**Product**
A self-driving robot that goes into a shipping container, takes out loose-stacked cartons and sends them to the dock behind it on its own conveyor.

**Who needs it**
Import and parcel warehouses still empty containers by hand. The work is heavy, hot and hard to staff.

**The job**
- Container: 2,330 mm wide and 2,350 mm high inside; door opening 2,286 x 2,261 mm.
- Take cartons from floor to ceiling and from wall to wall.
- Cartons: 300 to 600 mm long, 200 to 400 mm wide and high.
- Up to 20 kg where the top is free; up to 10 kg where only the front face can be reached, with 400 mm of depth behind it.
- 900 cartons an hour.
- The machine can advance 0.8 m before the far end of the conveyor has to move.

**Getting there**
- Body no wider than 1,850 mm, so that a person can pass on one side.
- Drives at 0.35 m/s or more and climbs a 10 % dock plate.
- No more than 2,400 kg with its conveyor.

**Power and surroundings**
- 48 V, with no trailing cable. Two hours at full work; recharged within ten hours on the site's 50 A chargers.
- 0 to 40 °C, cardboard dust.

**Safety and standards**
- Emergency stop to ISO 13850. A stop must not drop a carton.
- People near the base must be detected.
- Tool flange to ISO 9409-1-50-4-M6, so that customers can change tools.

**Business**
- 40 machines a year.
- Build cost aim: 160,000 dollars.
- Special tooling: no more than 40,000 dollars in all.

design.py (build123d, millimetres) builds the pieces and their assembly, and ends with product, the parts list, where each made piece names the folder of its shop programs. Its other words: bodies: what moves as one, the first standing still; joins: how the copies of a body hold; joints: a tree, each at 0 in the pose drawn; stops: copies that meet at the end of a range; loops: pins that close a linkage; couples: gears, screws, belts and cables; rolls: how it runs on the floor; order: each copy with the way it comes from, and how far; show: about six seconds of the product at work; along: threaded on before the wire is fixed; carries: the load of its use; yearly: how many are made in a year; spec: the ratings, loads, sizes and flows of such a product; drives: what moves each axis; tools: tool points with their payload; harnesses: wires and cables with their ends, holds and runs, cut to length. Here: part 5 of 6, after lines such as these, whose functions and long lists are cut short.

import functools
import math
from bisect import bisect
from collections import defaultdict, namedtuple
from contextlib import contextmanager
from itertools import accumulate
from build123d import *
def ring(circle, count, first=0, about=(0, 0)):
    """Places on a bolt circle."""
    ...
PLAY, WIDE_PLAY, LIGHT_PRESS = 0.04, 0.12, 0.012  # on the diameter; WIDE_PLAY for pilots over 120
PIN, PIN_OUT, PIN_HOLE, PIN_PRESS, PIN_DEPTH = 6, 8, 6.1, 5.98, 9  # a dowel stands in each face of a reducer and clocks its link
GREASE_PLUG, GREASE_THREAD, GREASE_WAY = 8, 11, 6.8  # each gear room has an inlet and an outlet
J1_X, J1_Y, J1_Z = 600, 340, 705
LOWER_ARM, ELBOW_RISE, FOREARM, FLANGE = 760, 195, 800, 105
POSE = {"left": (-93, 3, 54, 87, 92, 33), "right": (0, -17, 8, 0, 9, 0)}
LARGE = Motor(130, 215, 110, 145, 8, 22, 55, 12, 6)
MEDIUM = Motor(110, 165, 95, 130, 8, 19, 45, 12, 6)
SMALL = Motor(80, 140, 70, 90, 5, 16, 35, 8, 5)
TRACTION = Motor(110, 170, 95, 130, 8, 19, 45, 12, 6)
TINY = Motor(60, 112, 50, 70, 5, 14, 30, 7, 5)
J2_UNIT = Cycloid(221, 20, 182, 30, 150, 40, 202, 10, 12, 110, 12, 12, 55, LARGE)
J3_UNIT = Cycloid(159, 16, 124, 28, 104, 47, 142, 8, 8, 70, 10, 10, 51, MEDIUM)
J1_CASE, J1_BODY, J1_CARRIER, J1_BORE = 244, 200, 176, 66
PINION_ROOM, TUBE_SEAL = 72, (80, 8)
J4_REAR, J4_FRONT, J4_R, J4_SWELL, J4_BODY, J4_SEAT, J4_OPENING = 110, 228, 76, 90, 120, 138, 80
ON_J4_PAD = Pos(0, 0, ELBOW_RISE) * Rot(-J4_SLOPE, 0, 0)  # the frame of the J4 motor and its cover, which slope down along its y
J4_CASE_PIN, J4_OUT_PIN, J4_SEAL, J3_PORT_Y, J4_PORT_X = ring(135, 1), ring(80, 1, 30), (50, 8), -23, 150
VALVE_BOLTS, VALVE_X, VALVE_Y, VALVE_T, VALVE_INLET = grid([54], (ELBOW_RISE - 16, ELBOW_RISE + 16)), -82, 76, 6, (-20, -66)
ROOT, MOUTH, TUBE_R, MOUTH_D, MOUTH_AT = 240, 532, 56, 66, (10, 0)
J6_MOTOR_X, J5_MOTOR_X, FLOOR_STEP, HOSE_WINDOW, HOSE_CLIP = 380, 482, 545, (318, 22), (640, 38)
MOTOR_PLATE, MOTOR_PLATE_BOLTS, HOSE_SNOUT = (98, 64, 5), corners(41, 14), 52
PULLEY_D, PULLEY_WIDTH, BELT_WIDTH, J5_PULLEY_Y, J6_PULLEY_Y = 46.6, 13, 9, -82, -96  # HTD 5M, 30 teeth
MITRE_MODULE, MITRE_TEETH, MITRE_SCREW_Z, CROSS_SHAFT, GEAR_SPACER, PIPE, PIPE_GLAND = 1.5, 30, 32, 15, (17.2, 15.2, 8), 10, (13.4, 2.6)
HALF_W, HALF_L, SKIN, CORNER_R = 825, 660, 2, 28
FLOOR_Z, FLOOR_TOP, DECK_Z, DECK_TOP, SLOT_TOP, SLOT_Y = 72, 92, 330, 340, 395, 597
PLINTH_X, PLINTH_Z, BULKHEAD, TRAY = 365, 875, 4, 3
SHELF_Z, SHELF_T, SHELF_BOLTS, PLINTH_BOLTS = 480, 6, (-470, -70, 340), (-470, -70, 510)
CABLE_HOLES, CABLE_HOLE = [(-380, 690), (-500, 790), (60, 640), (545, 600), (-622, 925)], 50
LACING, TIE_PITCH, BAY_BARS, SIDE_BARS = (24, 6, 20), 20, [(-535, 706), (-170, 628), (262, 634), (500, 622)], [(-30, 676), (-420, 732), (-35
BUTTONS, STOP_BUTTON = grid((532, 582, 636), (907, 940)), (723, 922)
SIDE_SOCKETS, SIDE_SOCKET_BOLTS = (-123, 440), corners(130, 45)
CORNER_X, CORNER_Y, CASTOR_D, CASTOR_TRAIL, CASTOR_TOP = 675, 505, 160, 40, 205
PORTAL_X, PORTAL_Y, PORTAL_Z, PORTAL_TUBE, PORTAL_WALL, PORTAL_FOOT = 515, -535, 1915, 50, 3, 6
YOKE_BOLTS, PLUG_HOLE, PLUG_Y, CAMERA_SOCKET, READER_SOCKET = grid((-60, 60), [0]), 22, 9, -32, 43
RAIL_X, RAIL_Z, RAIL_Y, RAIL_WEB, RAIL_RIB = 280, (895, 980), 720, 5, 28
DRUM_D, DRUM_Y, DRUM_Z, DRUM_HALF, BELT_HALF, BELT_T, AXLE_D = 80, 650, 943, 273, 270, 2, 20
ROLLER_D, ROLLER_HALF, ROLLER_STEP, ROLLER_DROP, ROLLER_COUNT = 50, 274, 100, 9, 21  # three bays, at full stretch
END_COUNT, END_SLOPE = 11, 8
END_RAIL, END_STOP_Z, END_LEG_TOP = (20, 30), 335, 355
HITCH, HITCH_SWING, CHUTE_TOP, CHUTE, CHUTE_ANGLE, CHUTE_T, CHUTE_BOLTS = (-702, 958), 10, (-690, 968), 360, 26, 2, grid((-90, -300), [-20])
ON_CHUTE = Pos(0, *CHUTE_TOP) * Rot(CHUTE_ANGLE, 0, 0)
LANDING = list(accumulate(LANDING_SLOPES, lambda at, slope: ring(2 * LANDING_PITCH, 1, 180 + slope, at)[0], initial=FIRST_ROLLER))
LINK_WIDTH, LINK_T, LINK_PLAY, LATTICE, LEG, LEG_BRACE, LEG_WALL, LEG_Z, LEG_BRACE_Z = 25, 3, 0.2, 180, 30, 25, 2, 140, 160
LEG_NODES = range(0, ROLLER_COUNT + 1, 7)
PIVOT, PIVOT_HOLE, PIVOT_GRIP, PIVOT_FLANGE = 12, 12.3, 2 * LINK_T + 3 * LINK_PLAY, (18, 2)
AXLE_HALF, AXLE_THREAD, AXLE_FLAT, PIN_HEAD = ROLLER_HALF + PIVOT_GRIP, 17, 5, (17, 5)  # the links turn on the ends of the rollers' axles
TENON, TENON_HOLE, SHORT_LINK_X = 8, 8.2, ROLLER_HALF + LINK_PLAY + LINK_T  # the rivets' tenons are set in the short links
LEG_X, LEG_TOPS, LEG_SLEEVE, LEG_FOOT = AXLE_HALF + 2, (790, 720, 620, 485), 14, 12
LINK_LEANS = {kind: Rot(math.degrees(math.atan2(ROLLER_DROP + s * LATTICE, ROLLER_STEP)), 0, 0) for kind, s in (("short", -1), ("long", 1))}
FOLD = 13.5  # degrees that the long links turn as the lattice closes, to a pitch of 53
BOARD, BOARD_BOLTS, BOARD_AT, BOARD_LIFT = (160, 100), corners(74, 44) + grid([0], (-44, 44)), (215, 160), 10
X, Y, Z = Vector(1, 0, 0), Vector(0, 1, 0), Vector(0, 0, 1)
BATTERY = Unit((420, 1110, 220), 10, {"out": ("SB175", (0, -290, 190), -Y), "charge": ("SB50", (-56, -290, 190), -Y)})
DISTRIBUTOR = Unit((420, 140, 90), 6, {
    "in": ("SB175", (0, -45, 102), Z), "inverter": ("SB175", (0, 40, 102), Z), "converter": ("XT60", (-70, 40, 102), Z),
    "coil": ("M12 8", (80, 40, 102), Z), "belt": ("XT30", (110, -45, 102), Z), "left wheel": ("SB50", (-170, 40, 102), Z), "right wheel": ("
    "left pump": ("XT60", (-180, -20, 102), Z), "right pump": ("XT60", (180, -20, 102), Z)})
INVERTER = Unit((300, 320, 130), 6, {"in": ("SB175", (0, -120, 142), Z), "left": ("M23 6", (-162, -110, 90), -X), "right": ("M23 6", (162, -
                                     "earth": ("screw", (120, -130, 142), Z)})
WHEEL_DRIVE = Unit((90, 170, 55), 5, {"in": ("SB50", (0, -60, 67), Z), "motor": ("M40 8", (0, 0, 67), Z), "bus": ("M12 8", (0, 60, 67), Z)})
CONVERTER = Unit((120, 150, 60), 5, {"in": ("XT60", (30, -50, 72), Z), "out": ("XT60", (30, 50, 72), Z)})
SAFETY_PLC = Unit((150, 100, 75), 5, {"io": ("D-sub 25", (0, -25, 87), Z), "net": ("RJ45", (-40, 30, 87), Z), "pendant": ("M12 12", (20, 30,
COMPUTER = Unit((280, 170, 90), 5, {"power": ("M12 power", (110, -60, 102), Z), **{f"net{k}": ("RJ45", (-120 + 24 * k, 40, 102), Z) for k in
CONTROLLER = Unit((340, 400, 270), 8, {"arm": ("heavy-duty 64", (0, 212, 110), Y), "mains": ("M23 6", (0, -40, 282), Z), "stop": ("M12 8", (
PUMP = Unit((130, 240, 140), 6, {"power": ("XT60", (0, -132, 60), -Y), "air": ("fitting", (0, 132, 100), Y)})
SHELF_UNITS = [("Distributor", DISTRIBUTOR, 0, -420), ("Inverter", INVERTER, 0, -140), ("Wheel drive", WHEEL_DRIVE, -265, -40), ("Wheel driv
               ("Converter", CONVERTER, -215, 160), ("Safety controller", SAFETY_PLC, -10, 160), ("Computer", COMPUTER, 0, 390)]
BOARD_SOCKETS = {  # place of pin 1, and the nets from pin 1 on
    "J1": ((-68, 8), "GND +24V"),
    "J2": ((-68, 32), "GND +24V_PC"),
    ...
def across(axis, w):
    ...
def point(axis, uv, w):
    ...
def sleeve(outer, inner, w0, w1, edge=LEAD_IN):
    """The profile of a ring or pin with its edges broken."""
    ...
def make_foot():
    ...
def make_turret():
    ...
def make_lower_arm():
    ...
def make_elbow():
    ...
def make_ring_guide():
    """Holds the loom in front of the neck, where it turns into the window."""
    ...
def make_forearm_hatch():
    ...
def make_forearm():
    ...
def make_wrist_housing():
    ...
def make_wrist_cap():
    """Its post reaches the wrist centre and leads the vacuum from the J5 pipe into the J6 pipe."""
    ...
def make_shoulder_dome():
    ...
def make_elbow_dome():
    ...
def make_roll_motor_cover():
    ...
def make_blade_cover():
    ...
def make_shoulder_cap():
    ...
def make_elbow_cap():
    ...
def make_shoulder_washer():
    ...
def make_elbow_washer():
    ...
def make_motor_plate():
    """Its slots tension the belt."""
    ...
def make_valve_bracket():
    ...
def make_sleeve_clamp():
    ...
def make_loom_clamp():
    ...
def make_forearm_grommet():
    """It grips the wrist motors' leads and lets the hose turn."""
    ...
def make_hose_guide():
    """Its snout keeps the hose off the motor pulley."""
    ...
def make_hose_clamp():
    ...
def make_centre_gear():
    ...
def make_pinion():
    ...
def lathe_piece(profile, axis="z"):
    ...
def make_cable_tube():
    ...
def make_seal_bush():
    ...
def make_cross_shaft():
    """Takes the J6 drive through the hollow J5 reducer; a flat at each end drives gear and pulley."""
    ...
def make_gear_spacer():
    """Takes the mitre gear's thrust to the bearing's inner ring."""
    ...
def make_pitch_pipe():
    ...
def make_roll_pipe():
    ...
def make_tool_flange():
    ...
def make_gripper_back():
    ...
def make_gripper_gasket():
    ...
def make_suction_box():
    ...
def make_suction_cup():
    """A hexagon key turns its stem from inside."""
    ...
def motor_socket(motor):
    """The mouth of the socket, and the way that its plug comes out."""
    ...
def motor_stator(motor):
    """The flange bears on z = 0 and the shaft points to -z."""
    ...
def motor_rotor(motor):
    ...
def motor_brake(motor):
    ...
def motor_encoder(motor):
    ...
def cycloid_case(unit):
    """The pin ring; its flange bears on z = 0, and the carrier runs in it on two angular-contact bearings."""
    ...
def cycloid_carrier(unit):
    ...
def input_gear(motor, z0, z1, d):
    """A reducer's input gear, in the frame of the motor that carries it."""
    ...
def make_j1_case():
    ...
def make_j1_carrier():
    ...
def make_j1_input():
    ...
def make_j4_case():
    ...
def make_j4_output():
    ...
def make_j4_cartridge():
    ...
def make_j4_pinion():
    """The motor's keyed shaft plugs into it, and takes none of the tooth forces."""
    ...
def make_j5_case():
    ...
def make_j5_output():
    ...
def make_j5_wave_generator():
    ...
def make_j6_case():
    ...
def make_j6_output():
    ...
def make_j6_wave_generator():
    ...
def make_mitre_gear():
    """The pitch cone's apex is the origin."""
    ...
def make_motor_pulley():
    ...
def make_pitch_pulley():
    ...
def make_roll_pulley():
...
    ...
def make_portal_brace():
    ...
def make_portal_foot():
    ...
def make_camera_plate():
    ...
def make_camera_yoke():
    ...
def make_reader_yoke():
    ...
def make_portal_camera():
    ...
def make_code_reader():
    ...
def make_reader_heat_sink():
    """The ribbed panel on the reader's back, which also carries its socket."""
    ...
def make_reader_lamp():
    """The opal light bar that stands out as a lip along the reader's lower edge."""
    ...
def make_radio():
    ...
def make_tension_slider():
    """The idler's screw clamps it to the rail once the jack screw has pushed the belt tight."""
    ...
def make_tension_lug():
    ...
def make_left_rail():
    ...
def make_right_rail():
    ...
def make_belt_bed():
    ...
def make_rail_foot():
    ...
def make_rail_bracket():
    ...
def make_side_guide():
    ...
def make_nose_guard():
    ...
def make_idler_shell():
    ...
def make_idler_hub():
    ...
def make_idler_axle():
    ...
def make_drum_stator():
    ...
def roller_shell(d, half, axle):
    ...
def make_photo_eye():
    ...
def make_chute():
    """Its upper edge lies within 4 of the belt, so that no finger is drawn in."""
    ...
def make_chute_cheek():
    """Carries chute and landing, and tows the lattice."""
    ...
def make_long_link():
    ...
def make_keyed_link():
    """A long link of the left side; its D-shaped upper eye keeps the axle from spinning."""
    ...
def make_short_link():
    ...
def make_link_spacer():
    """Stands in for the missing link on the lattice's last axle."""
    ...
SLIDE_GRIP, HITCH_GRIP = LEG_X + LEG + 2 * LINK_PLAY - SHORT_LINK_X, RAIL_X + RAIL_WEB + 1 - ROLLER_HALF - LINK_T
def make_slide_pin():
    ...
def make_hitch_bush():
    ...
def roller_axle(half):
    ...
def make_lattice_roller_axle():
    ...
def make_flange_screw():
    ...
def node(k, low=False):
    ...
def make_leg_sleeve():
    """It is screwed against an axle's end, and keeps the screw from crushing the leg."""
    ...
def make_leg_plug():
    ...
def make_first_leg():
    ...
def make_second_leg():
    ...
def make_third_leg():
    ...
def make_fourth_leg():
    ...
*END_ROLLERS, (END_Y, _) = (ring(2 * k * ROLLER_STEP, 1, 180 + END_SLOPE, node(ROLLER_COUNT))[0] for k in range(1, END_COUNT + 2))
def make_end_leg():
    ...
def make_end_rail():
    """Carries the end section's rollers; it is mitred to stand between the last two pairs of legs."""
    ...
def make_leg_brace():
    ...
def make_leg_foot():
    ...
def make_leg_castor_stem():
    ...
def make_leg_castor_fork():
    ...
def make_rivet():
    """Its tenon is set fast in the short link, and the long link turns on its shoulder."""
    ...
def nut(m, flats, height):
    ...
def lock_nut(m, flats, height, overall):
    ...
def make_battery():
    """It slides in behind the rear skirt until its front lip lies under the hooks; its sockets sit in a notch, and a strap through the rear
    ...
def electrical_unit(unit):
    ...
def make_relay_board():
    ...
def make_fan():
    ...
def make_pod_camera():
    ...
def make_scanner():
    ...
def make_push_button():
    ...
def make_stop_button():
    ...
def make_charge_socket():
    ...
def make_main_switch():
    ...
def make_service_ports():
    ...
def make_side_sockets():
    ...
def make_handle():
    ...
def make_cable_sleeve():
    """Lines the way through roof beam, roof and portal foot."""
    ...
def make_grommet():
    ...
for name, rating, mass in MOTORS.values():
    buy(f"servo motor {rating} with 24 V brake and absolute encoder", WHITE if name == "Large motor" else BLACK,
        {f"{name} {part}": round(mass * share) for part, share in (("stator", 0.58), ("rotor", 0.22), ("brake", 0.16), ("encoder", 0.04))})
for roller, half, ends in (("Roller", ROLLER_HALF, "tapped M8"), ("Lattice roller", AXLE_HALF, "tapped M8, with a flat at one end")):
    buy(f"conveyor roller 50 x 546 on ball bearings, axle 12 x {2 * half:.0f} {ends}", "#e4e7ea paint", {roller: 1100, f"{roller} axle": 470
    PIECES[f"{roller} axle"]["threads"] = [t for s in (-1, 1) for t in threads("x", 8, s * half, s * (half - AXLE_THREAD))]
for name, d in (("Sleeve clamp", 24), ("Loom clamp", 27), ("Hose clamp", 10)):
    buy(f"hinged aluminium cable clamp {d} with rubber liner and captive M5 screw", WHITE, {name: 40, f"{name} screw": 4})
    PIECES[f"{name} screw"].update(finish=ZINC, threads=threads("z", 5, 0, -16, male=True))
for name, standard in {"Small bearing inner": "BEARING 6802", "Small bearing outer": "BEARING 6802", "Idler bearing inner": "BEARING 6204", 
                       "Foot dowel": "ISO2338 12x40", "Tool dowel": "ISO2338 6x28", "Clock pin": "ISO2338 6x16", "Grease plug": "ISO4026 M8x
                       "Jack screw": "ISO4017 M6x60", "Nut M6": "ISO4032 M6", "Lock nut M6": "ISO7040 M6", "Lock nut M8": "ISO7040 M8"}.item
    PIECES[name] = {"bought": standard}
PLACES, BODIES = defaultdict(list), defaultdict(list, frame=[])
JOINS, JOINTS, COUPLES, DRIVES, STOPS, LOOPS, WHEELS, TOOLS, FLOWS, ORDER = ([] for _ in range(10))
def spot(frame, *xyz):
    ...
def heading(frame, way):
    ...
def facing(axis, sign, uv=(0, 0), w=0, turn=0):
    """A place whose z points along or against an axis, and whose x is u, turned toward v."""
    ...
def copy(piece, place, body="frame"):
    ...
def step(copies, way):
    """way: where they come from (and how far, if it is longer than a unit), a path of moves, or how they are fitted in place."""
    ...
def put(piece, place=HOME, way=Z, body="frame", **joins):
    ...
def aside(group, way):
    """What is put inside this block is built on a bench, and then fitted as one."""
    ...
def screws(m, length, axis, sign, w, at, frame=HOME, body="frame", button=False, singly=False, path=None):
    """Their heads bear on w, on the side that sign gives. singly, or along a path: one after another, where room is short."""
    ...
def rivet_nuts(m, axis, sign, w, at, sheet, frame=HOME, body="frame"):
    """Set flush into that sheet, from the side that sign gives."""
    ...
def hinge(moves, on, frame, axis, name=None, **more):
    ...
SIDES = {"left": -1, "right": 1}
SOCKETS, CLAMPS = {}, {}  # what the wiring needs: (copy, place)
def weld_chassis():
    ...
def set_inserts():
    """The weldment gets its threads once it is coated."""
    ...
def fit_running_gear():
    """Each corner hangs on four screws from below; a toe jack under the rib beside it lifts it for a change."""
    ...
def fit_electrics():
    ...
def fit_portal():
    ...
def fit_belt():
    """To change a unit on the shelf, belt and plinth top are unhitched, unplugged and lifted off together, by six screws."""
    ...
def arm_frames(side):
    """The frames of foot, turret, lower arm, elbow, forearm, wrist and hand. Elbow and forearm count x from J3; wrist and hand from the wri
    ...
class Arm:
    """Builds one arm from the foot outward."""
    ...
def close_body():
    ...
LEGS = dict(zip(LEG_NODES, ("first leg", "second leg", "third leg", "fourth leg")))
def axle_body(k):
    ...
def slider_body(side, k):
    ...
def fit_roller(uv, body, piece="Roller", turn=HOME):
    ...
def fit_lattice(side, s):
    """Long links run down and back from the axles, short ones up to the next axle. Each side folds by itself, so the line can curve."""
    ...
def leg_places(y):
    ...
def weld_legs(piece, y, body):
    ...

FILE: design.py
def fit_castors(name, tubes, y, top, body):
    for side, place in leg_places(y).items():
        put("Leg plug", place * Pos(0, 0, top), Z, body, press=tubes[side])
        fork, wheel, axle = f"{side} {name} swivel", f"{side} {name} wheel", place * Pos(0, -30, 50)
        WHEELS.append([wheel, step([copy("Leg castor stem", place, body), copy("Leg castor fork", place, fork), copy("Leg castor wheel", axle, wheel)], -Z)[2]])
        hinge(fork, body, place * Pos(0, 0, 118), Z)
        hinge(wheel, fork, axle, -X)


def weld_end_section(tubes, body):
    middle = Pos(0, *END_ROLLERS[END_COUNT // 2]) * Rot(END_SLOPE, 0, 0)
    rails = {side: put("End rail", Pos(s * (ROLLER_HALF + END_RAIL[0] / 2), 0, 0) * middle, -Y, body, weld=tubes[side]) for side, s in SIDES.items()}
    with aside("end frame", -Y):
        ends = weld_legs("End leg", END_Y, body)
        put("Leg brace", facing("x", 1, (END_Y, END_STOP_Z), -LEG_X), Z, body, weld=list(ends.values()))  # it stops the cartons
    JOINS.extend([ends[side], rails[side], "weld"] for side in SIDES)
    return ends


def fit_legs(k, body):
    with aside(f"{body} frame", Z * -450):
        tubes = weld_legs(body.capitalize(), node(k)[0], body)
        for side, s in SIDES.items():
            put("Leg sleeve", facing("x", s, node(k), s * AXLE_HALF), X * s, body, weld=tubes[side])
        if k == ROLLER_COUNT:
            fit_castors("end leg", weld_end_section(tubes, body), END_Y, END_LEG_TOP, body)
        fit_castors(body, tubes, node(k)[0], LEG_TOPS[LEG_NODES.index(k)], body)
    for side, s in SIDES.items():
        screws(8, 45, "x", s, s * (LEG_X + LEG), [node(k)], body=body)
        low, slider = node(k, True), slider_body(side, k)
        pin = put("Slide pin", facing("x", -s, low, s * (SHORT_LINK_X + SLIDE_GRIP)), X * s, slider)
        put("Flange screw", facing("x", -s, low, s * (SHORT_LINK_X - LINK_T * (k < ROLLER_COUNT))), X * -s * 30, slider)
        LOOPS.append({"between": [body, slider], "at": point("x", low, s * (LEG_X + LEG_WALL / 2)), "axis": X, "type": "slot", "along": Z})
        if k == 0:
            STOPS.extend({"joint": "fold", "at": angle, "between": [pin, tubes[side]]} for angle in (0, FOLD))


def hitch_rollers():
    """The chute pivots at both ends, so that machine and line can stand on different slopes."""
    with aside("roller conveyor", -Y):
        for uv in LANDING[:-1]:
            fit_roller(uv, "chute")
        fit_roller(node(0), axle_body(0), "Lattice roller", LINK_LEANS["long"])
        chute = put("Chute", ON_CHUTE, Z, "chute")
        for s in (-1, 1):
            rivet_nuts(6, "x", s, s * ROLLER_HALF, CHUTE_BOLTS, chute, ON_CHUTE, "chute")
        for s in (-1, 1):
            put("Chute cheek", Pos(s * (ROLLER_HALF + LINK_T / 2), 0, 0), X * s, "chute")
            screws(6, 16, "x", s, s * (ROLLER_HALF + LINK_T), CHUTE_BOLTS, ON_CHUTE, "chute", button=True)
            screws(8, 16, "x", s, s * (ROLLER_HALF + LINK_T), LANDING[:-1], body="chute")
        for k in range(1, ROLLER_COUNT + 1):
            fit_roller(node(k), axle_body(k), "Lattice roller", LINK_LEANS["long"])
        for side in SIDES.items():
            fit_lattice(*side)
        for frame in LEGS.items():
            fit_legs(*frame)
        for uv in END_ROLLERS:
            fit_roller(uv, LEGS[ROLLER_COUNT])
        for s in (-1, 1):
            screws(8, 35, "x", s, s * (ROLLER_HALF + END_RAIL[0]), END_ROLLERS, body=LEGS[ROLLER_COUNT])
    for s in (-1, 1):
        flange = ROLLER_HALF + LINK_T + HITCH_GRIP
        put("Hitch bush", facing("x", -s, HITCH, s * flange), X * s, "chute")
        put("Lock nut M8", facing("x", -s, HITCH, s * ROLLER_HALF), Z * 40, "chute")
        screws(8, 25, "x", s, s * (flange + PIVOT_FLANGE[1]), [HITCH], body="chute")
    hinge("chute", "frame", Pos(0, *HITCH), X, "hitch", range=[-HITCH_SWING, HITCH_SWING], holds_by="load")
    hinge(LEGS[0], "chute", Pos(0, *node(0)), X, "chute foot", range=[-HITCH_SWING, HITCH_SWING], holds_by="load")


weld_chassis()
set_inserts()
fit_running_gear()
fit_electrics()
fit_portal()
for arm_side in reversed(SIDES):
    Arm(arm_side).build()
fit_belt()
close_body()
hitch_rollers()


# 48 V, 167 A: battery (200 A fuse) > main switch > distributor. Its two contactors in series feed the inverter (6 kW at 93 %, 134 A) or, while the arms rest,
#   the wheel drives (2 x 36 A), and through the belt contactor the drum motor (4.2 A). The converter (6 A) and, through a contactor of their own,
#   the pumps (2 x 11.5 A) lie ahead of the two, so a stop drops no carton.
# Charging, 50 A: socket > the battery's own port, with the main switch off or on. The socket's pilot contact bars the wheels and the pumps.
# 3 x 400 V, 2 x 4.5 A: inverter > arm controllers. Each drives six motors, brakes and two-wire encoders and the vacuum valve through the "arm" harness.
# Earth: inverter > controllers > each motor, and inverter > weldment > plinth top and side walls, each lead on a self-clinching stud of its own, masked from the coat.
# 24 V, 11 A: converter > relay board. F1, 10 A: computer, which feeds cameras, reader and radio by PoE. F2, 4 A: safety controller, relays, contactor coils,
#   the drives' stop circuits, scanners, pendant and buttons. F3, 3 A: six fans and the accessory socket.
# Each wheel drive serves its motor (31 A, 47 A at peak torque), brake and encoder through one sleeved loom.
# Stop: the button's two contacts lie in the coils of the force-guided relays K1 and K2, which drop the contactors and take the torque off all fourteen servo axes.
#   The safety controller feeds these coils. It reads the scanners and the pendant's stop button and enabling switch on two channels each,
#   and allows a restart only if the relays' opening contacts (EDM1) and the contactors' mirror contacts (EDM2) have closed.
ARM_LENGTHS = [185, 465, 81, 835, 60, 220, 255, 350, 375, 390, 315, 670, 390, 255, 290, 205, 180, 390, 200, 85]
FREE_LENGTHS = {
    "Left wheel motor": [945], "Right wheel motor": [945], "Left arm": ARM_LENGTHS, "Right arm": ARM_LENGTHS, "Left hose": [485, 265, 150], "Right hose": [485, 265, 150],
    "Battery": [705, 290, 735], "Charge": [520, 630], "Inverter": [230], "Converter": [255, 335], "Board supply": [165, 125, 220], "Computer supply": [185, 85],
    "Drum": [245, 460], "Safety": [395], "Contactors": [395, 240], "Safety network": [115, 100], "Panel": [65, 70, 65, 70, 65, 70, 460, 365, 305, 36, 52, 60, 160],
    "Portal": [475, 475, 73, 1830, 455, 205, 205, 205], "Left wheel supply": [285, 115], "Left pump": [375], "Left mains": [530], "Left wheel bus": [500, 370],
    "Left network": [250, 540, 190], "Left bay": [295, 145, 525, 165, 410, 210, 245, 445, 155, 865, 335, 180, 585], "Right wheel supply": [285, 115], "Right pump": [375],
    "Right mains": [530], "Right wheel bus": [230], "Right network": [250, 540, 190], "Right bay": [445, 165, 410, 230, 210, 445, 155, 460], "Left pod": [200, 355, 210, 230],
    "Right pod": [200, 355, 210, 230], "Plinth earth": [360], "Main earth": [430], "Left wall earth": [190], "Right wall earth": [190], "Service": [250, 450, 580, 180],
    "Pendant": [660, 460],
}
HARNESSES = []
COLOURS = ["brown", "blue", "black", "white", "grey", "pink", "violet", "orange", "red", "yellow", "green"]
NETWORK, HOSE, MAIN_HOSE, ENCODER = "Cat6 cable", "black PU hose 10x7", "black PU hose 14x10", [("DSL+", "white"), ("DSL-", "violet")]

class Harness:
    def __init__(self, name, after="@portal", **ends):
        self.lengths = iter(FREE_LENGTHS.get(name, ()))
        self.ends, self.holds, self.runs, self.wires, self.cables = ends, {}, [], [], []
        HARNESSES.append({"name": name, "after": after, "ends": self.ends, "holds": self.holds, "runs": self.runs, "wires": self.wires, "cables": self.cables})

    def run(self, *stops, **more):
        """Ends, holds and points in turn; each end or hold but the last takes the next free length."""
        via = [item for stop in stops[:-1] for item in ([stop, next(self.lengths, 0)] if isinstance(stop, str) else [Vector(stop)])]
        self.runs.append({"via": via + [stops[-1]], **more})
        return self

    def fork(self, name, at, along):
        self.holds[name] = {"at": Vector(at), "along": Vector(along).normalized()}

    def tie(self, bar, x, across, along=Y, side=Z, name=None):
        """Ties the bundle to that side of a lacing bar."""
        name = name or f"t{len(self.holds) + 1}"
        piece = f"Bay bar-{BAY_BARS.index(bar) + 1}" if bar in BAY_BARS else f"Side bar-{SIDE_BARS.index(bar) + 1 + len(SIDE_BARS) * (x > 0)}"
        width, t, rise = LACING
        middle = Vector(TIE_PITCH * round(x / TIE_PITCH), *bar) + Z * (rise - t / 2)
        self.holds[name] = {"tie": piece, "at": middle + side * ((t if side.Z else width) + across) / 2, "along": along}
        return name

    def clamp(self, name, side, along=0):
        piece, place = CLAMPS[side, name]
        self.holds[name] = {"by": piece, "at": spot(place, 0, along, 0), "along": heading(place, Y)}

    def pair(self, plus, mm2, amps, a="a", b="b", kind="flex", pins=(2, 1)):
        """pins: of plus and minus at the far end."""
        self.wires += [[plus, f"{a}.2", f"{b}.{pins[0]}", f"{mm2} mm2 red {kind}", amps], ["GND", f"{a}.1", f"{b}.{pins[1]}", f"{mm2} mm2 black {kind}", amps]]

    def cable(self, kind, a="a", b="b", **more):
        self.cables.append({"kind": kind, "from": a, "to": b, **({"d": 5.6} if kind == NETWORK else {}), **more})

    def from_board(self, kind, to, first, count, amps, pins=range(1, 25)):
        """A cable from the pins of the board's socket to those pins of a plug."""
        nets = BOARD_SOCKETS[self.ends["a"]["ref"]][1].split()[first - 1:first - 1 + count]
        self.cable(kind, "a", to, cores=[[net, str(first + k), str(pins[k]), COLOURS[k % len(COLOURS)], amps] for k, net in enumerate(nets)])


def socket(key, plug, at, out, row=None, **more):
    piece, place = SOCKETS[key]
    return {"on": piece, "by": plug, "at": spot(place, Vector(at)), "out": heading(place, out), "row": heading(place, row or (Y if out.X else X)), **more}


def port(piece, key, number=1, **more):
    units = {"Battery": BATTERY, "Arm controller": CONTROLLER, "Vacuum pump": PUMP, **{name: unit for name, unit, *_ in SHELF_UNITS}}
    return socket((piece, number), *units[piece].ports[key], **more)


def board(ref):
    return {"board": "Relay board-1", "ref": ref, "keyed": "labelled"}


def gland(s, k, dy=0, dz=0):
    """A point in one of the bulkhead's grommets."""
    return s * PLINTH_X, CABLE_HOLES[k][0] + dy, CABLE_HOLES[k][1] + dz


def wire_power():
    h = Harness("Battery", a=port("Battery", "out"), b=port("Distributor", "in", keyed="colour"), switch=socket(("Main switch", 1), "screw", (0, 18, 0), Y, pitch=20))
    h.tie(BAY_BARS[0], 110, 24, X, name="y")
    h.run("a", (0, -460, 305), (-10, -525, 385), (-35, -570, 540), (-40, -570, 670), (15, -548, 745), "y").run("b", (5, -475, 715), (50, -515, 748), "y").run("y", gland(1, 1, 6, -8), (560, -470, 790), (690, -480, 815), "switch")
    h.wires += [[net, a, b, f"50 mm2 {colour} silicone flex", 167] for net, a, b, colour in (("BAT+", "a.2", "switch.1", "red"), ("+48V", "switch.2", "b.2", "red"), ("GND", "a.1", "b.1", "black"))]
    h = Harness("Charge", a=socket(("Charge socket", 1), "screw", (0, 18, 0), Y, pitch=16), b=port("Battery", "charge", keyed="colour"))
    h.run("a", (-580, -510, 795), gland(-1, 1, 0, -8), h.tie(BAY_BARS[0], -200, 15, X, -Y), (-110, -575, 640), (-85, -570, 520), (-62, -525, 385), (-56, -450, 300), "b").pair("CHARGE", 16, 50, kind="silicone flex")
    Harness("Inverter", a=port("Distributor", "inverter", keyed="colour"), b=port("Inverter", "in")).run("a", (0, -325, 735), "b").pair("+48V", 50, 134, kind="silicone flex")
    h = Harness("Converter", a=port("Distributor", "converter", keyed="labelled"), b=port("Converter", "in", keyed="labelled"))
    h.run("a", (-80, -330, 650), h.tie(BAY_BARS[1], -110, 8), (-160, 60, 620), "b").pair("+48V", 2.5, 6)
    h = Harness("Board supply", a=port("Converter", "out", keyed="labelled"), b=board("J1"))
    h.run("a", h.tie(BAY_BARS[2], -90, 8, X, -Z), h.tie(BAY_BARS[2], 50, 8, X, -Z), (125, 200, 580), "b").pair("+24V", 2.5, 11)
    h = Harness("Computer supply", a=board("J2"), b=port("Computer", "power"))
    h.run("a", (145, 205, 610), h.tie(BAY_BARS[2], 125, 6), "b").pair("+24V_PC", 1.5, 6.3, pins=(1, 3))  # IEC 61076-2-111, L code
    SOCKETS["drum"] = "Drum motor stator-1", Pos(0, -DRUM_Y, DRUM_Z)
    h = Harness("Drum", a=port("Distributor", "belt"), b=socket("drum", "M12 power", (RAIL_X, 0, 0), X))
    h.run("a", (125, -490, 690), h.tie(BAY_BARS[0], 230, 6, X, Y), gland(1, 1, -14, 4), (430, -545, 850), (420, -600, 920), gland(1, 4, -12, 8), "b").cable(
        "2x0.75 cable", cores=[["+48V", "2", "1", "brown", 4.2], ["GND", "1", "3", "blue", 4.2]])


def wire_earth():
    def lug(key):
        return socket(("earth", key), "ring M6", (0, 0, 0), X, Z)

    leads = [Harness("Plinth earth", a=lug("left bulkhead"), b=lug("plinth")).run("a", (-352, -490, 652), (-335, -445, 710), (-325, -425, 820), (-285, -420, 866), "b"),
             Harness("Main earth", a=port("Inverter", "earth"), b=lug("right bulkhead")).run("a", (150, -310, 660), (260, -400, 610), (340, -480, 640), "b"),
             *(Harness(f"{side.title()} wall earth", a=lug(f"{side} deck"), b=lug(f"{side} wall")).run("a", (s * 775, 160, 380), "b") for side, s in SIDES.items())]
    for h in leads:
        h.wires.append(["PE", "a.1", "b.1", "6 mm2 green-yellow flex", 0])


def wire_control():
    Harness("Safety", a=board("J3"), b=port("Safety controller", "io")).run("a", (160, 125, 620), (70, 130, 700), "b").from_board("24x0.25 screened cable", "b", 1, 24, 0.3)
    h = Harness("Contactors", a=board("J4"), b=port("Distributor", "coil"))
    h.run("a", (195, 80, 600), h.tie(BAY_BARS[1], 120, 6), (100, -320, 660), "b").from_board("8x0.34 cable", "b", 1, 8, 0.4)
    h = Harness("Pendant", a=port("Safety controller", "pendant"), b=socket(("Side sockets", 1), "M12 12", (18, SIDE_SOCKETS[0] + 40, SIDE_SOCKETS[1] + 54), Z))
    nets = ["+24V_S", "GND", *(f"{contact}{k}{end}" for contact in ("STOP", "ENABLE") for k in (1, 2) for end in "AB"), "CAN_H", "CAN_L"]
    h.run("a", (-20, 175, 695), (-170, 130, 705), (-300, 85, 665), gland(-1, 2, 10, 14), (-450, 50, 665), h.tie(SIDE_BARS[0], -480, 9, side=-Z), (-560, -110, 675), (-760, -90, 620), "b").cable(
        "12x0.25 screened cable", cores=[[net, str(k), str(k), COLOURS[k % len(COLOURS)], 0.2] for k, net in enumerate(nets, 1)])
    h = Harness("Safety network", a=port("Safety controller", "net"), b=port("Computer", "plc"))
    h.run("a", h.tie(BAY_BARS[2], -45, 6), "b").cable(NETWORK)
    h = Harness("Service", a=port("Computer", "net7", keyed="labelled"), b=socket(("Service ports", 1), "RJ45", (0, 18, 0), Y))
    h.run("a", (70, 390, 660), h.tie(BAY_BARS[2], 160, 6), h.tie(BAY_BARS[1], 180, 6), (240, -330, 720), gland(1, 0, 12, 10), (480, -360, 735), h.tie(SIDE_BARS[1], 560, 6), "b").cable(NETWORK)
    h = Harness("Panel", a=board("J9"), stop=socket(("button", 6), "ferrule", (0, 0, -44), -Z, pitch=4.5), cores={"by": "strip", "at": Vector(470, -572, STOP_BUTTON[1]), "along": X})
    for k, (x, z) in enumerate(BUTTONS):
        h.ends[f"key{k + 1}"] = socket(("button", k), "spade 2.8", (0, 0, -24), -Z, pitch=7)
        h.fork(f"y{k // 2}", (x - 28, -572, STOP_BUTTON[1]), X)
        h.run(f"y{k // 2}", f"key{k + 1}")
    h.run("a", (285, 130, 600), gland(1, 2, 0, 14), (480, 45, 680), h.tie(SIDE_BARS[0], 545, 9), h.tie(SIDE_BARS[2], 530, 9), (430, -500, 885), "cores").from_board("16x0.25 cable", "cores", 1, 16, 0.05)
    h.run("cores", "y0", "y1", "y2", cover="braid").run("y2", (690, -555, STOP_BUTTON[1]), "stop")
    for k, net in enumerate(BOARD_SOCKETS["J9"][1].split()):
        h.wires.append([net, f"cores.{k + 1}", f"key{k // 2 + 1}.{k % 2 + 1}" if k < 12 else f"stop.{k - 11}", f"0.25 mm2 {COLOURS[k % len(COLOURS)]}", 0.05])
    h = Harness("Portal", camera=socket(("Portal camera", 1), "RJ45", (0, PLUG_Y, CAMERA_SOCKET), -Z), reader=socket(("Code reader", 1), "RJ45", (0, -PLUG_Y, READER_SOCKET), Z),
                radio=socket(("Radio", 1), "lead", (0, 0, 0), Y, fitted_in_place=True))
    h.fork("bar", (445, PORTAL_Y, BAR_Z), X)
    h.tie(BAY_BARS[2], 0, 12, name="y")
    for end, up in (("camera", 1), ("reader", -1)):
        h.run(end, (40, PORTAL_Y + 12 * up, BAR_Z - 10 * up), (240, PORTAL_Y + 6 * up, BAR_Z), "bar")
    h.run("radio", "bar", (PORTAL_X - 6, PORTAL_Y, BAR_Z - 10), (PORTAL_X + 5, PORTAL_Y, 1800), (PORTAL_X, PORTAL_Y, 1400), (PORTAL_X, PORTAL_Y, 940), (460, -515, 820),
          gland(1, 1, 4, 13), (180, -430, 790), h.tie(BAY_BARS[1], 70, 12), "y", cover="ties")
    for k, end in enumerate(("camera", "reader", "radio"), 4):
        h.ends[f"net{k}"] = port("Computer", f"net{k}", keyed="labelled", fitted_in_place=True)
        h.run("y", f"net{k}").cable(NETWORK, f"net{k}", end, amps=0.5)


def wire_side(side, s):
    number, title = 1 + (s > 0), side.title()
    h = Harness(f"{title} wheel supply", a=port("Distributor", f"{side} wheel", keyed="colour"), b=port("Wheel drive", "in", number))
    h.run("a", (s * 195, -330, 680), h.tie(BAY_BARS[1], s * 255, 13), "b").pair("+48V", 10, 36)
    Harness(f"{title} pump", a=port("Distributor", f"{side} pump", keyed="labelled"), b=port("Vacuum pump", "power", number)).run(
        "a", (s * 230, -430, 680), gland(s, 0, -8, 10), (s * 415, -395, 725), "b").pair("+48V", 2.5, 11.5)
    Harness(f"{title} mains", a=port("Inverter", side), b=port("Arm controller", "mains", number)).run(
        "a", (s * 280, -290, 600), (s * 305, -360, 670), gland(s, 0, 4, -8), (s * 460, -378, 710), (s * 535, -375, 745), "b").cable(
        "4x1.5 cable", cores=[["L1", "1", "1", "brown", 4.5], ["L2", "2", "2", "black", 4.5], ["PE", "3", "3", "green-yellow", 0], ["L3", "4", "4", "grey", 4.5]])
    h = Harness(f"{title} wheel bus", a=board(f"J{4 + number}"), b=port("Wheel drive", "bus", number))
    h.run("a", *([(272, 80, 630)] if s > 0 else [(210, 70, 630), h.tie(BAY_BARS[1], -20, 7, X, Y), (-230, -10, 660)]), "b").from_board("6x0.25 screened cable", "b", 1, 6, 0.2)
    h = Harness(f"{title} wheel motor", a=port("Wheel drive", "motor", number), b=socket((side, "wheel"), "M40 8", *motor_socket(TRACTION)))
    h.run("a", (s * 262, 10, 715), (s * 295, 55, 680), gland(s, 2, -6, -12), (s * 460, 45, 590), (s * 640, -20, 480), (s * CORNER_X, 0, DECK_Z), (s * CORNER_X, 40, 245), "b", cover="braid")
    leads = [*((phase, f"10 mm2 {colour} silicone", 31) for phase, colour in zip("UVW", ("brown", "black", "grey"))), ("PE", "2.5 mm2 green-yellow", 0), ("BRAKE+", "0.5 mm2 red", 0.6), ("BRAKE-", "0.5 mm2 blue", 0.6)]
    h.wires += [[net, f"a.{pin}", f"b.{pin}", f"{wire} flex", load] for pin, (net, wire, load) in enumerate(leads, 1)]
    h.cable("2x0.5 screened cable", cores=[[net, str(pin), str(pin), colour, 0.1] for pin, (net, colour) in enumerate(ENCODER, 7)])
    h = Harness(f"{title} network", a=port("Computer", f"net{5 + 5 * s}", keyed="labelled"), b=port("Arm controller", "net", number))
    h.run("a", (s * 160, 390, 660), h.tie(BAY_BARS[2], s * 250, 6), gland(s, 2, -12, 8), (s * 520, 40, 670), h.tie(SIDE_BARS[0], s * 585, 6), "b").cable(NETWORK)
    h = Harness(f"{title} pod")
    tie = h.tie(BAY_BARS[3], s * 220, 12, X)
    for level, way in enumerate(([(s * 392, 570, 560), (s * 380, 600, 505)], [])):
        net, camera = f"net{s * (4 - level) + 5}", f"camera{level}"
        h.ends.update({net: port("Computer", net, keyed="labelled"), camera: socket(("pod", s, level), "M12 8", (-s * 143, 28, 0), X * -s)})
        h.run(net, (s * 120, 465, 665), tie, (s * 280, 525, 650), gland(s, 3, 22 * level - 8, -6), *way, camera).cable(NETWORK, net, camera, amps=0.3)
    h = Harness(f"{title} bay", a=board(f"J{6 + number}"), stop=port("Arm controller", "stop", number), scanner=socket(("scanner", s), "M12 4", (0, 0, -SKIN), -Z))
    h.fork("y", (s * 560, 70, 650), X)
    h.tie(SIDE_BARS[1], s * 660, 11, name="rear")
    h.run("a", *([(285, 160, 600)] if s > 0 else [(170, 215, 620), h.tie(BAY_BARS[2], 25, 15, X, -Y), h.tie(BAY_BARS[2], -120, 15, X, -Y), (-280, 120, 650)]), gland(s, 2, 10, -2),
          "y", h.tie(SIDE_BARS[0], s * 660, 11), "rear", cover="ties")
    fans = [(2 * number - 2, "rear", (0, -58, 38)), (2 * number - 1, "rear", (0, -58, 38)), (side, "y", (-58, 0, 38))]
    for k, (fan, fork, at) in enumerate(fans):
        h.ends[f"fan{k}"] = socket(("fan", fan), "JST XH 2", at, Z, keyed="alike")
        h.run(fork, *([(s * 660, 140, 610), (s * 655, 290, 580)] if fork == "y" else []), f"fan{k}").from_board("2x0.25 cable", f"fan{k}", 1 + 2 * k, 2, 0.21)
    h.run("rear", "stop").from_board("4x0.25 cable", "stop", 7, 4, 0.1)
    h.run(*(("rear", (740, -500, 700), (770, -590, 590), (794, -628, 510)) if s > 0 else ("y", (-770, 130, 520), (-772, 400, 490), (-772, 540, 500), (-790, 615, 500))), "scanner").from_board("4x0.25 cable", "scanner", 11, 4, 0.17)
    if s < 0:
        SOCKETS["eye"] = "Photo eye-1", PLACES["Photo eye"][0]
        h.ends.update(sockets=socket(("Side sockets", 1), "M12 4", (18, SIDE_SOCKETS[0] + 100, SIDE_SOCKETS[1] + 54), Z), eye=socket("eye", "M8 4", (-9, 22, 0), Y),
                      pilot=socket(("Charge socket", 1), "spade 2.8", (-25, 18, 0), Y, Z, pitch=7))
        h.run("y", (-760, 20, 620), "sockets").from_board("2x0.25 cable", "sockets", 15, 2, 0.5, (1, 3))
        h.run("rear", (-650, -500, 790), "pilot").from_board("2x0.25 cable", "pilot", 17, 2, 0.02)
        h.run("rear", (-560, -520, 880), gland(s, 4), (-325, -660, 945), "eye").from_board("3x0.25 cable", "eye", 19, 3, 0.05, (1, 3, 4))  # IEC 60947-5-2


def wire_arm(side, s):
    """One loom runs from the controller to all six motors: it twists in the bores of J1 and J4, and loops round J2 and J3."""
    number, (foot, turret, arm, elbow, forearm, *_) = 1 + (s > 0), (functools.partial(spot, frame) for frame in arm_frames(side))
    mounted, pad = f"@{side} arm", functools.partial(spot, arm_frames(side)[3] * ON_J4_PAD)
    h = Harness(f"{side.title()} arm", CLAMPS[side, "hose"][0], a=port("Arm controller", "arm", number, amps=16, after=mounted), pump=port("Vacuum pump", "air", number, after=mounted),
                valve=socket((side, "valve"), "M8 4", (18, -100, 0), -Y), inlet=socket((side, "valve"), "fitting", (*VALVE_INLET, -32), -Z, after=SOCKETS[side, "valve"][0]))
    pins = map(str, range(1, 65))  # the motors have 630 V power plugs with three phases, a leading earth and four signal contacts
    for k, (motor, mm2, amps) in enumerate(((LARGE, 1.5, 7), (LARGE, 1.5, 7), (MEDIUM, 1, 4.5), (SMALL, 0.5, 2.5), (TINY, 0.5, 1.8), (TINY, 0.5, 1.8)), 1):
        h.ends[f"m{k}"] = socket((side, k), "M23 8" if motor is LARGE else "M17 8", *motor_socket(motor), keyed="labelled", fitted_in_place=True)
        power = [*((f"J{k}_{phase}", colour, amps) for phase, colour in zip("UVW", ("brown", "black", "grey"))), ("PE", "green-yellow", 0)]
        signals = [(f"J{k}_BRAKE+", "red", 0.6), (f"J{k}_BRAKE-", "blue", 0.6), *((f"J{k}_{net}", colour, 0.08) for net, colour in ENCODER)]
        for kind, first, cores in ((f"4x{mm2} PTFE 600 V robot cable", 1, power), ("4x0.14 screened robot cable", 5, signals)):
            h.cable(kind, "a", f"m{k}", cores=[[net, next(pins), str(pin), colour, load] for pin, (net, colour, load) in enumerate(cores, first)])
    valve = (("+24V", "brown"), ("SUCK", "white"), ("GND", "blue"), ("HOLDING", "black"))
    h.cable("4x0.14 robot cable", "a", "valve", cores=[[net, next(pins), str(pin), colour, 0.2] for pin, (net, colour) in enumerate(valve, 1)])
    h.cable(MAIN_HOSE, "pump", "inlet", d=14)
    for name in ("deck", "waist", "turret", "arm low", "arm high", "loop", "ring", "throat", "forearm"):
        h.clamp(name, side)
    h.holds["deck"]["after"] = mounted
    h.fork("base", (s * J1_X, 90, 375), Y)
    h.fork("shoulder", turret(-32, -14, 342), turret(-4, 0, 3) - turret(0, 0, 0))
    h.run("a", "base", cover="braid").run("pump", (s * 500, -10, 680), (s * 560, 20, 470), "base")
    h.run("base", "deck", foot(0, 0, -200), foot(0, 0, 120), foot(0, 0, 230), "waist", "shoulder", cover="sleeve")
    h.run("shoulder", turret(-70, -15, 345), turret(-110, 5, 310), turret(-85, 25, 282), "m1", cover="braid").run("shoulder", turret(-30, -20, 430), turret(30, -15, 475), "m2", cover="braid")
    # It rises close round the shoulder's hub, so that it passes the belt's rails and the cabinet's bevel as the turret turns
    h.run("shoulder", turret(-85, -35, 335), turret(-125, -80, 255), turret(-112, -118, 190), turret(-60, -146, 170), "turret", turret(16, -170, 242), turret(48, -228, 295), turret(52, -245, 360),
          "arm low", arm(-70, -260, 320), "arm high", arm(-45, -242, 580), arm(-22, -180, 612), arm(-35, -115, 622), "loop", cover="sleeve")
    # Like a clock spring, it lies close round the J3 reducer while the forearm points down, and opens as the forearm rises
    fold = POSE[side][2]
    wrap = [ring(2 * (136 - fold / 2), 1, 185 - k * (125 + fold) / 3, (0, LOWER_ARM))[0] for k in range(4)]
    h.run("loop", *(arm(x, -88, z) for x, z in wrap), elbow(140, -100, 108), elbow(205, -94, 82), "ring",
          elbow(258, -14, 20), elbow(226, 16, 8), elbow(175, 15, 30), elbow(115, 7, 80), elbow(75, 0, 116), "throat", cover="sleeve")
    h.run("throat", elbow(-30, -16, 122), elbow(-85, -14, 108), elbow(-104, -8, 78), elbow(-85, 8, 58), "m3", cover="sleeve")
    h.run("throat", elbow(-8, 26, 132), elbow(10, 66, 132), elbow(55, 74, 132), pad(98, 98, -18), pad(135, 97, -17), "m4", cover="sleeve")
    h.run("throat", elbow(-12, -40, 146), elbow(-55, -92, 182), "valve").run("throat", elbow(-55, 8, 108), "inlet")
    h.run("throat", elbow(-16, -16, 150), elbow(0, -26, 198), elbow(80, -12, 206), forearm(180, 0, 10), "forearm", cover="sleeve")
    h.run("forearm", forearm(330, -20, 30), forearm(385, -24, 38), "m5").run("forearm", "m6")
    # The hose turns with the forearm on the valve's rotary outlet
    h = Harness(f"{side.title()} hose", CLAMPS[side, "guide"][0], a=socket((side, "valve"), "fitting", (46, -70, 0), X),
                b=socket((side, "swivel"), "fitting", (-28, 0, 8), -X, after=SOCKETS[side, "swivel"][0]))
    h.clamp("guide", side, 8 - HOSE_SNOUT)
    h.clamp("hose", side)
    h.run("a", forearm(ROOT + 10, 0, -3), forearm(HOSE_WINDOW[0], -60, HOSE_WINDOW[1] + 5), forearm(342, -97, 34),
          "guide", forearm(J5_MOTOR_X + 25, -106, HOSE_CLIP[1] + 2), "hose", forearm(700, -112, 30), "b").cable(HOSE, d=10)


wire_power()
wire_earth()
wire_control()
for wired in SIDES.items():
    wire_side(*wired)
    wire_arm(*wired)


def copies(piece, shape):
    return [place * shape for place in PLACES[piece]]


if __name__ == "__main__":
    assembly = Compound(children=[
        *copies("Floor plate", make_floor_plate()),  # Floor plate
        *copies("Chassis rib", make_chassis_rib()),  # Chassis rib
        *copies("Battery hook", make_battery_hook()),  # Battery hook
        *copies("Skirt post", make_skirt_post()),  # Skirt post
        *copies("Deck", make_deck()),  # Deck
        *copies("Castor post", make_castor_post()),  # Castor post
        *copies("Castor web", make_castor_web()),  # Castor web
        *copies("Castor pad", make_castor_pad()),  # Castor pad
        *copies("Sill", make_sill()),  # Sill
        *copies("Pedestal post", make_pedestal_post()),  # Pedestal post
        *copies("Pedestal plate", make_pedestal_plate()),  # Pedestal plate
        *copies("Pod bracket", make_pod_bracket()),  # Pod bracket
        *copies("Bulkhead", make_bulkhead()),  # Bulkhead
        *copies("Cabinet post", make_cabinet_post()),  # Cabinet post
        *copies("Roof tube", make_roof_tube()),  # Roof tube
        *copies("Roof beam", make_roof_beam()),  # Roof beam
        *copies("Front wall", make_front_wall()),  # Front wall
        *copies("Recess cheek", make_recess_cheek()),  # Recess cheek
        *copies("Nose", make_nose()),  # Nose
        *copies("Chin gusset", make_chin_gusset()),  # Chin gusset
        *copies("Rear wall", make_rear_wall()),  # Rear wall
        *copies("Charge recess", make_charge_recess()),  # Charge recess
        *copies("Switch recess", make_switch_recess()),  # Switch recess
        *copies("Left roof", make_left_roof()),  # Left roof
        *copies("Pod post", make_pod_post()),  # Pod post
        *copies("Pod hood", make_pod_hood()),  # Pod hood
        *copies("Right roof", make_right_roof()),  # Right roof
        *copies("Shelf", make_shelf()),  # Shelf
        *copies("Relay board", make_relay_board()),  # Relay board
        *copies("Bay bar", make_bay_bar()),  # Bay bar
        *copies("Bay shim", make_bay_shim()),  # Bay shim
        *copies("Window", make_window()),  # Window
        *copies("Window tape", make_window_tape()),  # Window tape
        *copies("Side bar", make_side_bar()),  # Side bar
        *copies("Portal foot", make_portal_foot()),  # Portal foot
        *copies("Portal post", make_portal_post()),  # Portal post
        *copies("Portal brace", make_portal_brace()),  # Portal brace
        *copies("Portal bar", make_portal_bar()),  # Portal bar
        *copies("Camera plate", make_camera_plate()),  # Camera plate
        *copies("Camera yoke", make_camera_yoke()),  # Camera yoke
        *copies("Reader yoke", make_reader_yoke()),  # Reader yoke
        *copies("Cable tube", make_cable_tube()),  # Cable tube
        *copies("Centre gear", make_centre_gear()),  # Centre gear
        *copies("Turret", make_turret()),  # Turret
        *copies("Foot", make_foot()),  # Foot
        *copies("Pinion", make_pinion()),  # Pinion
        *copies("Lower arm", make_lower_arm()),  # Lower arm
        *copies("Shoulder washer", make_shoulder_washer()),  # Shoulder washer
        *copies("Shoulder cap", make_shoulder_cap()),  # Shoulder cap
        *copies("Elbow", make_elbow()),  # Elbow
        *copies("Elbow washer", make_elbow_washer()),  # Elbow washer
        *copies("Elbow cap", make_elbow_cap()),  # Elbow cap
        *copies("Forearm", make_forearm()),  # Forearm
        *copies("Wrist housing", make_wrist_housing()),  # Wrist housing
        *copies("Cross shaft", make_cross_shaft()),  # Cross shaft
        *copies("Gear spacer", make_gear_spacer()),  # Gear spacer
        *copies("Wrist cap", make_wrist_cap()),  # Wrist cap
        *copies("Pitch pipe", make_pitch_pipe()),  # Pitch pipe
        *copies("Roll pipe", make_roll_pipe()),  # Roll pipe
        *copies("Motor plate", make_motor_plate()),  # Motor plate
        *copies("Hose guide", make_hose_guide()),  # Hose guide
        *copies("Ring guide", make_ring_guide()),  # Ring guide
        *copies("Valve bracket", make_valve_bracket()),  # Valve bracket
        *copies("Shoulder dome", make_shoulder_dome()),  # Shoulder dome
        *copies("Elbow dome", make_elbow_dome()),  # Elbow dome
        *copies("Roll motor cover", make_roll_motor_cover()),  # Roll motor cover
        *copies("Blade cover", make_blade_cover()),  # Blade cover
        *copies("Forearm hatch", make_forearm_hatch()),  # Forearm hatch
        *copies("Tool flange", make_tool_flange()),  # Tool flange
        *copies("Seal bush", make_seal_bush()),  # Seal bush
        *copies("Gripper back", make_gripper_back()),  # Gripper back
        *copies("Gripper gasket", make_gripper_gasket()),  # Gripper gasket
        *copies("Suction box", make_suction_box()),  # Suction box
        *copies("Plinth top", make_plinth_top()),  # Plinth top
        *copies("Belt bed", make_belt_bed()),  # Belt bed
        *copies("Left rail", make_left_rail()),  # Left rail
        *copies("Idler shell", make_idler_shell()),  # Idler shell
        *copies("Idler hub", make_idler_hub()),  # Idler hub
        *copies("Idler axle", make_idler_axle()),  # Idler axle
        *copies("Right rail", make_right_rail()),  # Right rail
        *copies("Nose guard", make_nose_guard()),  # Nose guard
        *copies("Rail foot", make_rail_foot()),  # Rail foot
        *copies("Tension slider", make_tension_slider()),  # Tension slider
        *copies("Tension lug", make_tension_lug()),  # Tension lug
        *copies("Rail bracket", make_rail_bracket()),  # Rail bracket
        *copies("Side guide", make_side_guide()),  # Side guide
        *copies("Rear skirt", make_rear_skirt()),  # Rear skirt
        *copies("Side skirt", make_side_skirt()),  # Side skirt
        *copies("Left wall", make_left_wall()),  # Left wall
        *copies("Right wall", make_right_wall()),  # Right wall
        *copies("Chute", make_chute()),  # Chute
        *copies("Chute cheek", make_chute_cheek()),  # Chute cheek
        *copies("Keyed link", make_keyed_link()),  # Keyed link
        *copies("Short link", make_short_link()),  # Short link
        *copies("Long link", make_long_link()),  # Long link
        *copies("Link spacer", make_link_spacer()),  # Link spacer
        *copies("Leg brace", make_leg_brace()),  # Leg brace
        *copies("First leg", make_first_leg()),  # First leg
        *copies("Leg foot", make_leg_foot()),  # Leg foot
        *copies("Leg sleeve", make_leg_sleeve()),  # Leg sleeve
        *copies("Slide pin", make_slide_pin()),  # Slide pin
        *copies("Second leg", make_second_leg()),  # Second leg
        *copies("Third leg", make_third_leg()),  # Third leg
        *copies("Fourth leg", make_fourth_leg()),  # Fourth leg
        *copies("End leg", make_end_leg()),  # End leg
        *copies("End rail", make_end_rail()),  # End rail
        *copies("Hitch bush", make_hitch_bush()),  # Hitch bush
        *copies("Earth stud", lathe_piece([(0, 0), (3, 0), (3, 19.4), (2.4, 20), (0, 20)])),  # Earth stud
        *copies("Lock nut M6", lock_nut(6, 10, 5.2, 7)),  # Lock nut M6
        *copies("Rivet nut M6", rivet_nut(6)),  # Rivet nut M6
        *copies("Rivet nut M8", rivet_nut(8)),  # Rivet nut M8
        *copies("Cable sleeve", make_cable_sleeve()),  # Cable sleeve
        *copies("Castor plate", make_castor_plate()),  # Castor plate
        *copies("Castor fork", make_castor_fork()),  # Castor fork
        *copies("Castor wheel", make_castor_wheel()),  # Castor wheel
        *copies("Wheel gearbox", make_wheel_gearbox()),  # Wheel gearbox
        *copies("Wheel shaft", make_wheel_shaft()),  # Wheel shaft
        *copies("Wheel motor stator", motor_stator(TRACTION)),  # Wheel motor stator
        *copies("Wheel motor rotor", motor_rotor(TRACTION)),  # Wheel motor rotor
        *copies("Wheel motor brake", motor_brake(TRACTION)),  # Wheel motor brake
        *copies("Wheel motor encoder", motor_encoder(TRACTION)),  # Wheel motor encoder
        *copies("Wheel pinion", make_wheel_pinion()),  # Wheel pinion
        *copies("Drive wheel", make_drive_wheel()),  # Drive wheel
        *copies("Drive tyre", make_drive_tyre()),  # Drive tyre
        *copies("Scanner", make_scanner()),  # Scanner
        *copies("Fan", make_fan()),  # Fan
        *copies("Push button", make_push_button()),  # Push button
        *copies("Button nut", nut(16, 19, 3)),  # Button nut
        *copies("Stop button", make_stop_button()),  # Stop button
        *copies("Stop nut", nut(22, 27, 4)),  # Stop nut
        *copies("Rivet nut M4", rivet_nut(4)),  # Rivet nut M4
        *copies("Charge socket", make_charge_socket()),  # Charge socket
        *copies("Service ports", make_service_ports()),  # Service ports
        *copies("Main switch", make_main_switch()),  # Main switch
        *copies("Battery", make_battery()),  # Battery
        *copies("Standoff", plain_ring(4.2, 3, BOARD_LIFT + SHELF_T)),  # Standoff
        *copies("Distributor", electrical_unit(DISTRIBUTOR)),  # Distributor
        *copies("Inverter", electrical_unit(INVERTER)),  # Inverter
        *copies("Wheel drive", electrical_unit(WHEEL_DRIVE)),  # Wheel drive
        *copies("Converter", electrical_unit(CONVERTER)),  # Converter
        *copies("Safety controller", electrical_unit(SAFETY_PLC)),  # Safety controller
        *copies("Computer", electrical_unit(COMPUTER)),  # Computer
        *copies("Grommet", make_grommet()),  # Grommet
        *copies("Pod camera", make_pod_camera()),  # Pod camera
        *copies("Arm controller", electrical_unit(CONTROLLER)),  # Arm controller
        *copies("Vacuum pump", electrical_unit(PUMP)),  # Vacuum pump
        *copies("Portal camera", make_portal_camera()),  # Portal camera
        *copies("Code reader", make_code_reader()),  # Code reader
        *copies("Reader lamp", make_reader_lamp()),  # Reader lamp
        *copies("Reader heat sink", make_reader_heat_sink()),  # Reader heat sink
        *copies("Radio", make_radio()),  # Radio
        *copies("Foot dowel", lathe_piece(sleeve(12, 0, 0, 40))),  # Foot dowel
        *copies("Diamond pin", make_diamond_pin()),  # Diamond pin
        *copies("Loom clamp", make_loom_clamp()),  # Loom clamp
        *copies("Loom clamp screw", cap_screw(5, 16)),  # Loom clamp screw
        *copies("J1 reducer case", make_j1_case()),  # J1 reducer case
        *copies("J1 reducer carrier", make_j1_carrier()),  # J1 reducer carrier
        *copies("J1 reducer input", make_j1_input()),  # J1 reducer input
        *copies("Clock pin", lathe_piece(sleeve(PIN, 0, 0, 2 * PIN_OUT))),  # Clock pin
        *copies("Tube seal", plain_ring(TUBE_SEAL[0] + 0.3, J1_BORE - 0.6, TUBE_SEAL[1])),  # Tube seal
        *copies("Grease plug", set_screw(GREASE_PLUG, 8)),  # Grease plug
        *copies("Large motor stator", motor_stator(LARGE)),  # Large motor stator
        *copies("Large motor rotor", motor_rotor(LARGE)),  # Large motor rotor
        *copies("Large motor brake", motor_brake(LARGE)),  # Large motor brake
        *copies("Large motor encoder", motor_encoder(LARGE)),  # Large motor encoder
        *copies("Sleeve clamp", make_sleeve_clamp()),  # Sleeve clamp
        *copies("Sleeve clamp screw", cap_screw(5, 16)),  # Sleeve clamp screw
        *copies("J2 reducer case", cycloid_case(J2_UNIT)),  # J2 reducer case
        *copies("J2 reducer carrier", cycloid_carrier(J2_UNIT)),  # J2 reducer carrier
        *copies("J2 reducer input", input_gear(LARGE, -66, -10, LARGE.shaft + 12)),  # J2 reducer input

        *copies("J3 reducer case", cycloid_case(J3_UNIT)),  # J3 reducer case
        *copies("J3 reducer carrier", cycloid_carrier(J3_UNIT)),  # J3 reducer carrier
        *copies("Elbow motor stator", motor_stator(MEDIUM)),  # Elbow motor stator
        *copies("Elbow motor rotor", motor_rotor(MEDIUM)),  # Elbow motor rotor
        *copies("Elbow motor brake", motor_brake(MEDIUM)),  # Elbow motor brake
        *copies("Elbow motor encoder", motor_encoder(MEDIUM)),  # Elbow motor encoder
        *copies("J3 reducer input", input_gear(MEDIUM, -62, -10, MEDIUM.shaft + 12)),  # J3 reducer input
        *copies("J4 reducer case", make_j4_case()),  # J4 reducer case
        *copies("J4 reducer output", make_j4_output()),  # J4 reducer output
        *copies("J4 reducer cartridge", make_j4_cartridge()),  # J4 reducer cartridge
        *copies("J4 reducer pinion", make_j4_pinion()),  # J4 reducer pinion
        *copies("Roll motor stator", motor_stator(SMALL)),  # Roll motor stator
        *copies("Roll motor rotor", motor_rotor(SMALL)),  # Roll motor rotor
        *copies("Roll motor brake", motor_brake(SMALL)),  # Roll motor brake
        *copies("Roll motor encoder", motor_encoder(SMALL)),  # Roll motor encoder
        *copies("Forearm grommet", make_forearm_grommet()),  # Forearm grommet
        *copies("Roll seal", plain_ring(J4_OPENING + 0.3, J4_SEAL[0] - 0.6, J4_SEAL[1])),  # Roll seal
        *copies("Hose clamp", make_hose_clamp()),  # Hose clamp
        *copies("Hose clamp screw", cap_screw(5, 16)),  # Hose clamp screw
        *copies("J5 circular spline", make_j5_case()),  # J5 circular spline
        *copies("J5 flexspline", make_j5_output()),  # J5 flexspline
        *copies("J5 wave generator", make_j5_wave_generator()),  # J5 wave generator
        *copies("Small bearing inner", plain_ring(17.9, 15, 5)),  # Small bearing inner
        *copies("Small bearing outer", plain_ring(24, 18, 5)),  # Small bearing outer
        *copies("Pipe bush", plain_ring(11 - PLAY, PIPE + 0.08, 10)),  # Pipe bush
        *copies("Mitre gear", make_mitre_gear()),  # Mitre gear
        *copies("J6 circular spline", make_j6_case()),  # J6 circular spline
        *copies("J6 flexspline", make_j6_output()),  # J6 flexspline
        *copies("J6 wave generator", make_j6_wave_generator()),  # J6 wave generator
        *copies("Wrist motor stator", motor_stator(TINY)),  # Wrist motor stator
        *copies("Wrist motor rotor", motor_rotor(TINY)),  # Wrist motor rotor
        *copies("Wrist motor brake", motor_brake(TINY)),  # Wrist motor brake
        *copies("Wrist motor encoder", motor_encoder(TINY)),  # Wrist motor encoder
        *copies("Motor pulley", make_motor_pulley()),  # Motor pulley
        *copies("Pitch pulley", make_pitch_pulley()),  # Pitch pulley
        *copies("Pitch belt", endless_belt(FOREARM - J5_MOTOR_X, PULLEY_D, 1.8, BELT_WIDTH)),  # Pitch belt
        *copies("Roll pulley", make_roll_pulley()),  # Roll pulley
        *copies("Roll belt", endless_belt(FOREARM - J6_MOTOR_X, PULLEY_D, 1.8, BELT_WIDTH)),  # Roll belt
        *copies("Swivel stem", make_swivel_stem()),  # Swivel stem
        *copies("Swivel elbow", make_swivel_elbow()),  # Swivel elbow
        *copies("Vacuum valve", make_vacuum_valve()),  # Vacuum valve
        *copies("Mouth plug", make_mouth_plug()),  # Mouth plug
        *copies("Tool dowel", lathe_piece(sleeve(6, 0, 0, 28))),  # Tool dowel
        *copies("Pipe seal", o_ring(PIPE, 2)),  # Pipe seal
        *copies("Sealing screw", make_sealing_screw()),  # Sealing screw
        *copies("Suction cup", make_suction_cup()),  # Suction cup
        *copies("Drum motor stator", make_drum_stator()),  # Drum motor stator
        *copies("Drum motor shell", roller_shell(DRUM_D, DRUM_HALF, AXLE_D)),  # Drum motor shell
        *copies("Idler bearing inner", plain_ring(28.6, 20, 14)),  # Idler bearing inner
        *copies("Idler bearing outer", plain_ring(47, 28.7, 14)),  # Idler bearing outer
        *copies("Conveyor belt", endless_belt(2 * DRUM_Y, DRUM_D, BELT_T, 2 * BELT_HALF)),  # Conveyor belt
        *copies("Nut M6", nut(6, 10, 5.2)),  # Nut M6
        *copies("Photo eye", make_photo_eye()),  # Photo eye
        *copies("Reflector", make_photo_eye()),  # Reflector
        *copies("Handle", make_handle()),  # Handle
        *copies("Side sockets", make_side_sockets()),  # Side sockets
        *copies("Roller", roller_shell(ROLLER_D, ROLLER_HALF - 0.5, PIVOT)),  # Roller
        *copies("Roller axle", roller_axle(ROLLER_HALF)),  # Roller axle
        *copies("Lattice roller", roller_shell(ROLLER_D, ROLLER_HALF - 0.5, PIVOT)),  # Lattice roller
        *copies("Lattice roller axle", make_lattice_roller_axle()),  # Lattice roller axle
        *copies("Rivet", make_rivet()),  # Rivet
        *copies("Leg plug", make_leg_plug()),  # Leg plug
        *copies("Leg castor stem", make_leg_castor_stem()),  # Leg castor stem
        *copies("Leg castor fork", make_leg_castor_fork()),  # Leg castor fork
        *copies("Leg castor wheel", lathe_piece([(5.04, -15), (50, -15, 8), (50, 15, 8), (5.04, 15)], "x")),  # Leg castor wheel
        *copies("Flange screw", make_flange_screw()),  # Flange screw
        *copies("Lock nut M8", lock_nut(8, 13, 6.8, 9.2)),  # Lock nut M8
        *copies("Cap screw M12x25", cap_screw(12, 25)),  # Cap screw M12x25
        *copies("Set screw M5x6", set_screw(5, 6)),  # Set screw M5x6
        *copies("Cap screw M8x25", cap_screw(8, 25)),  # Cap screw M8x25
        *copies("Cap screw M8x20", cap_screw(8, 20)),  # Cap screw M8x20
        *copies("Button screw M5x10", button_screw(5, 10)),  # Button screw M5x10
        *copies("Button screw M4x10", button_screw(4, 10)),  # Button screw M4x10
        *copies("Button screw M4x16", button_screw(4, 16)),  # Button screw M4x16
        *copies("Cap screw M10x25", cap_screw(10, 25)),  # Cap screw M10x25
        *copies("Cap screw M3x8", cap_screw(3, 8)),  # Cap screw M3x8
        *copies("Cap screw M6x10", cap_screw(6, 10)),  # Cap screw M6x10
        *copies("Cap screw M5x10", cap_screw(5, 10)),  # Cap screw M5x10
        *copies("Button screw M6x12", button_screw(6, 12)),  # Button screw M6x12
        *copies("Cap screw M8x16", cap_screw(8, 16)),  # Cap screw M8x16
        *copies("Cap screw M6x16", cap_screw(6, 16)),  # Cap screw M6x16
        *copies("Button screw M6x10", button_screw(6, 10)),  # Button screw M6x10
        *copies("Button screw M8x25", button_screw(8, 25)),  # Button screw M8x25
        *copies("Button screw M6x25", button_screw(6, 25)),  # Button screw M6x25
        *copies("Button screw M5x12", button_screw(5, 12)),  # Button screw M5x12
        *copies("Button screw M6x16", button_screw(6, 16)),  # Button screw M6x16
        *copies("Cap screw M5x16", cap_screw(5, 16)),  # Cap screw M5x16
        *copies("Cap screw M5x25", cap_screw(5, 25)),  # Cap screw M5x25
        *copies("Cap screw M10x35", cap_screw(10, 35)),  # Cap screw M10x35
        *copies("Cap screw M12x40", cap_screw(12, 40)),  # Cap screw M12x40
        *copies("Cap screw M10x40", cap_screw(10, 40)),  # Cap screw M10x40
        *copies("Cap screw M4x8", cap_screw(4, 8)),  # Cap screw M4x8
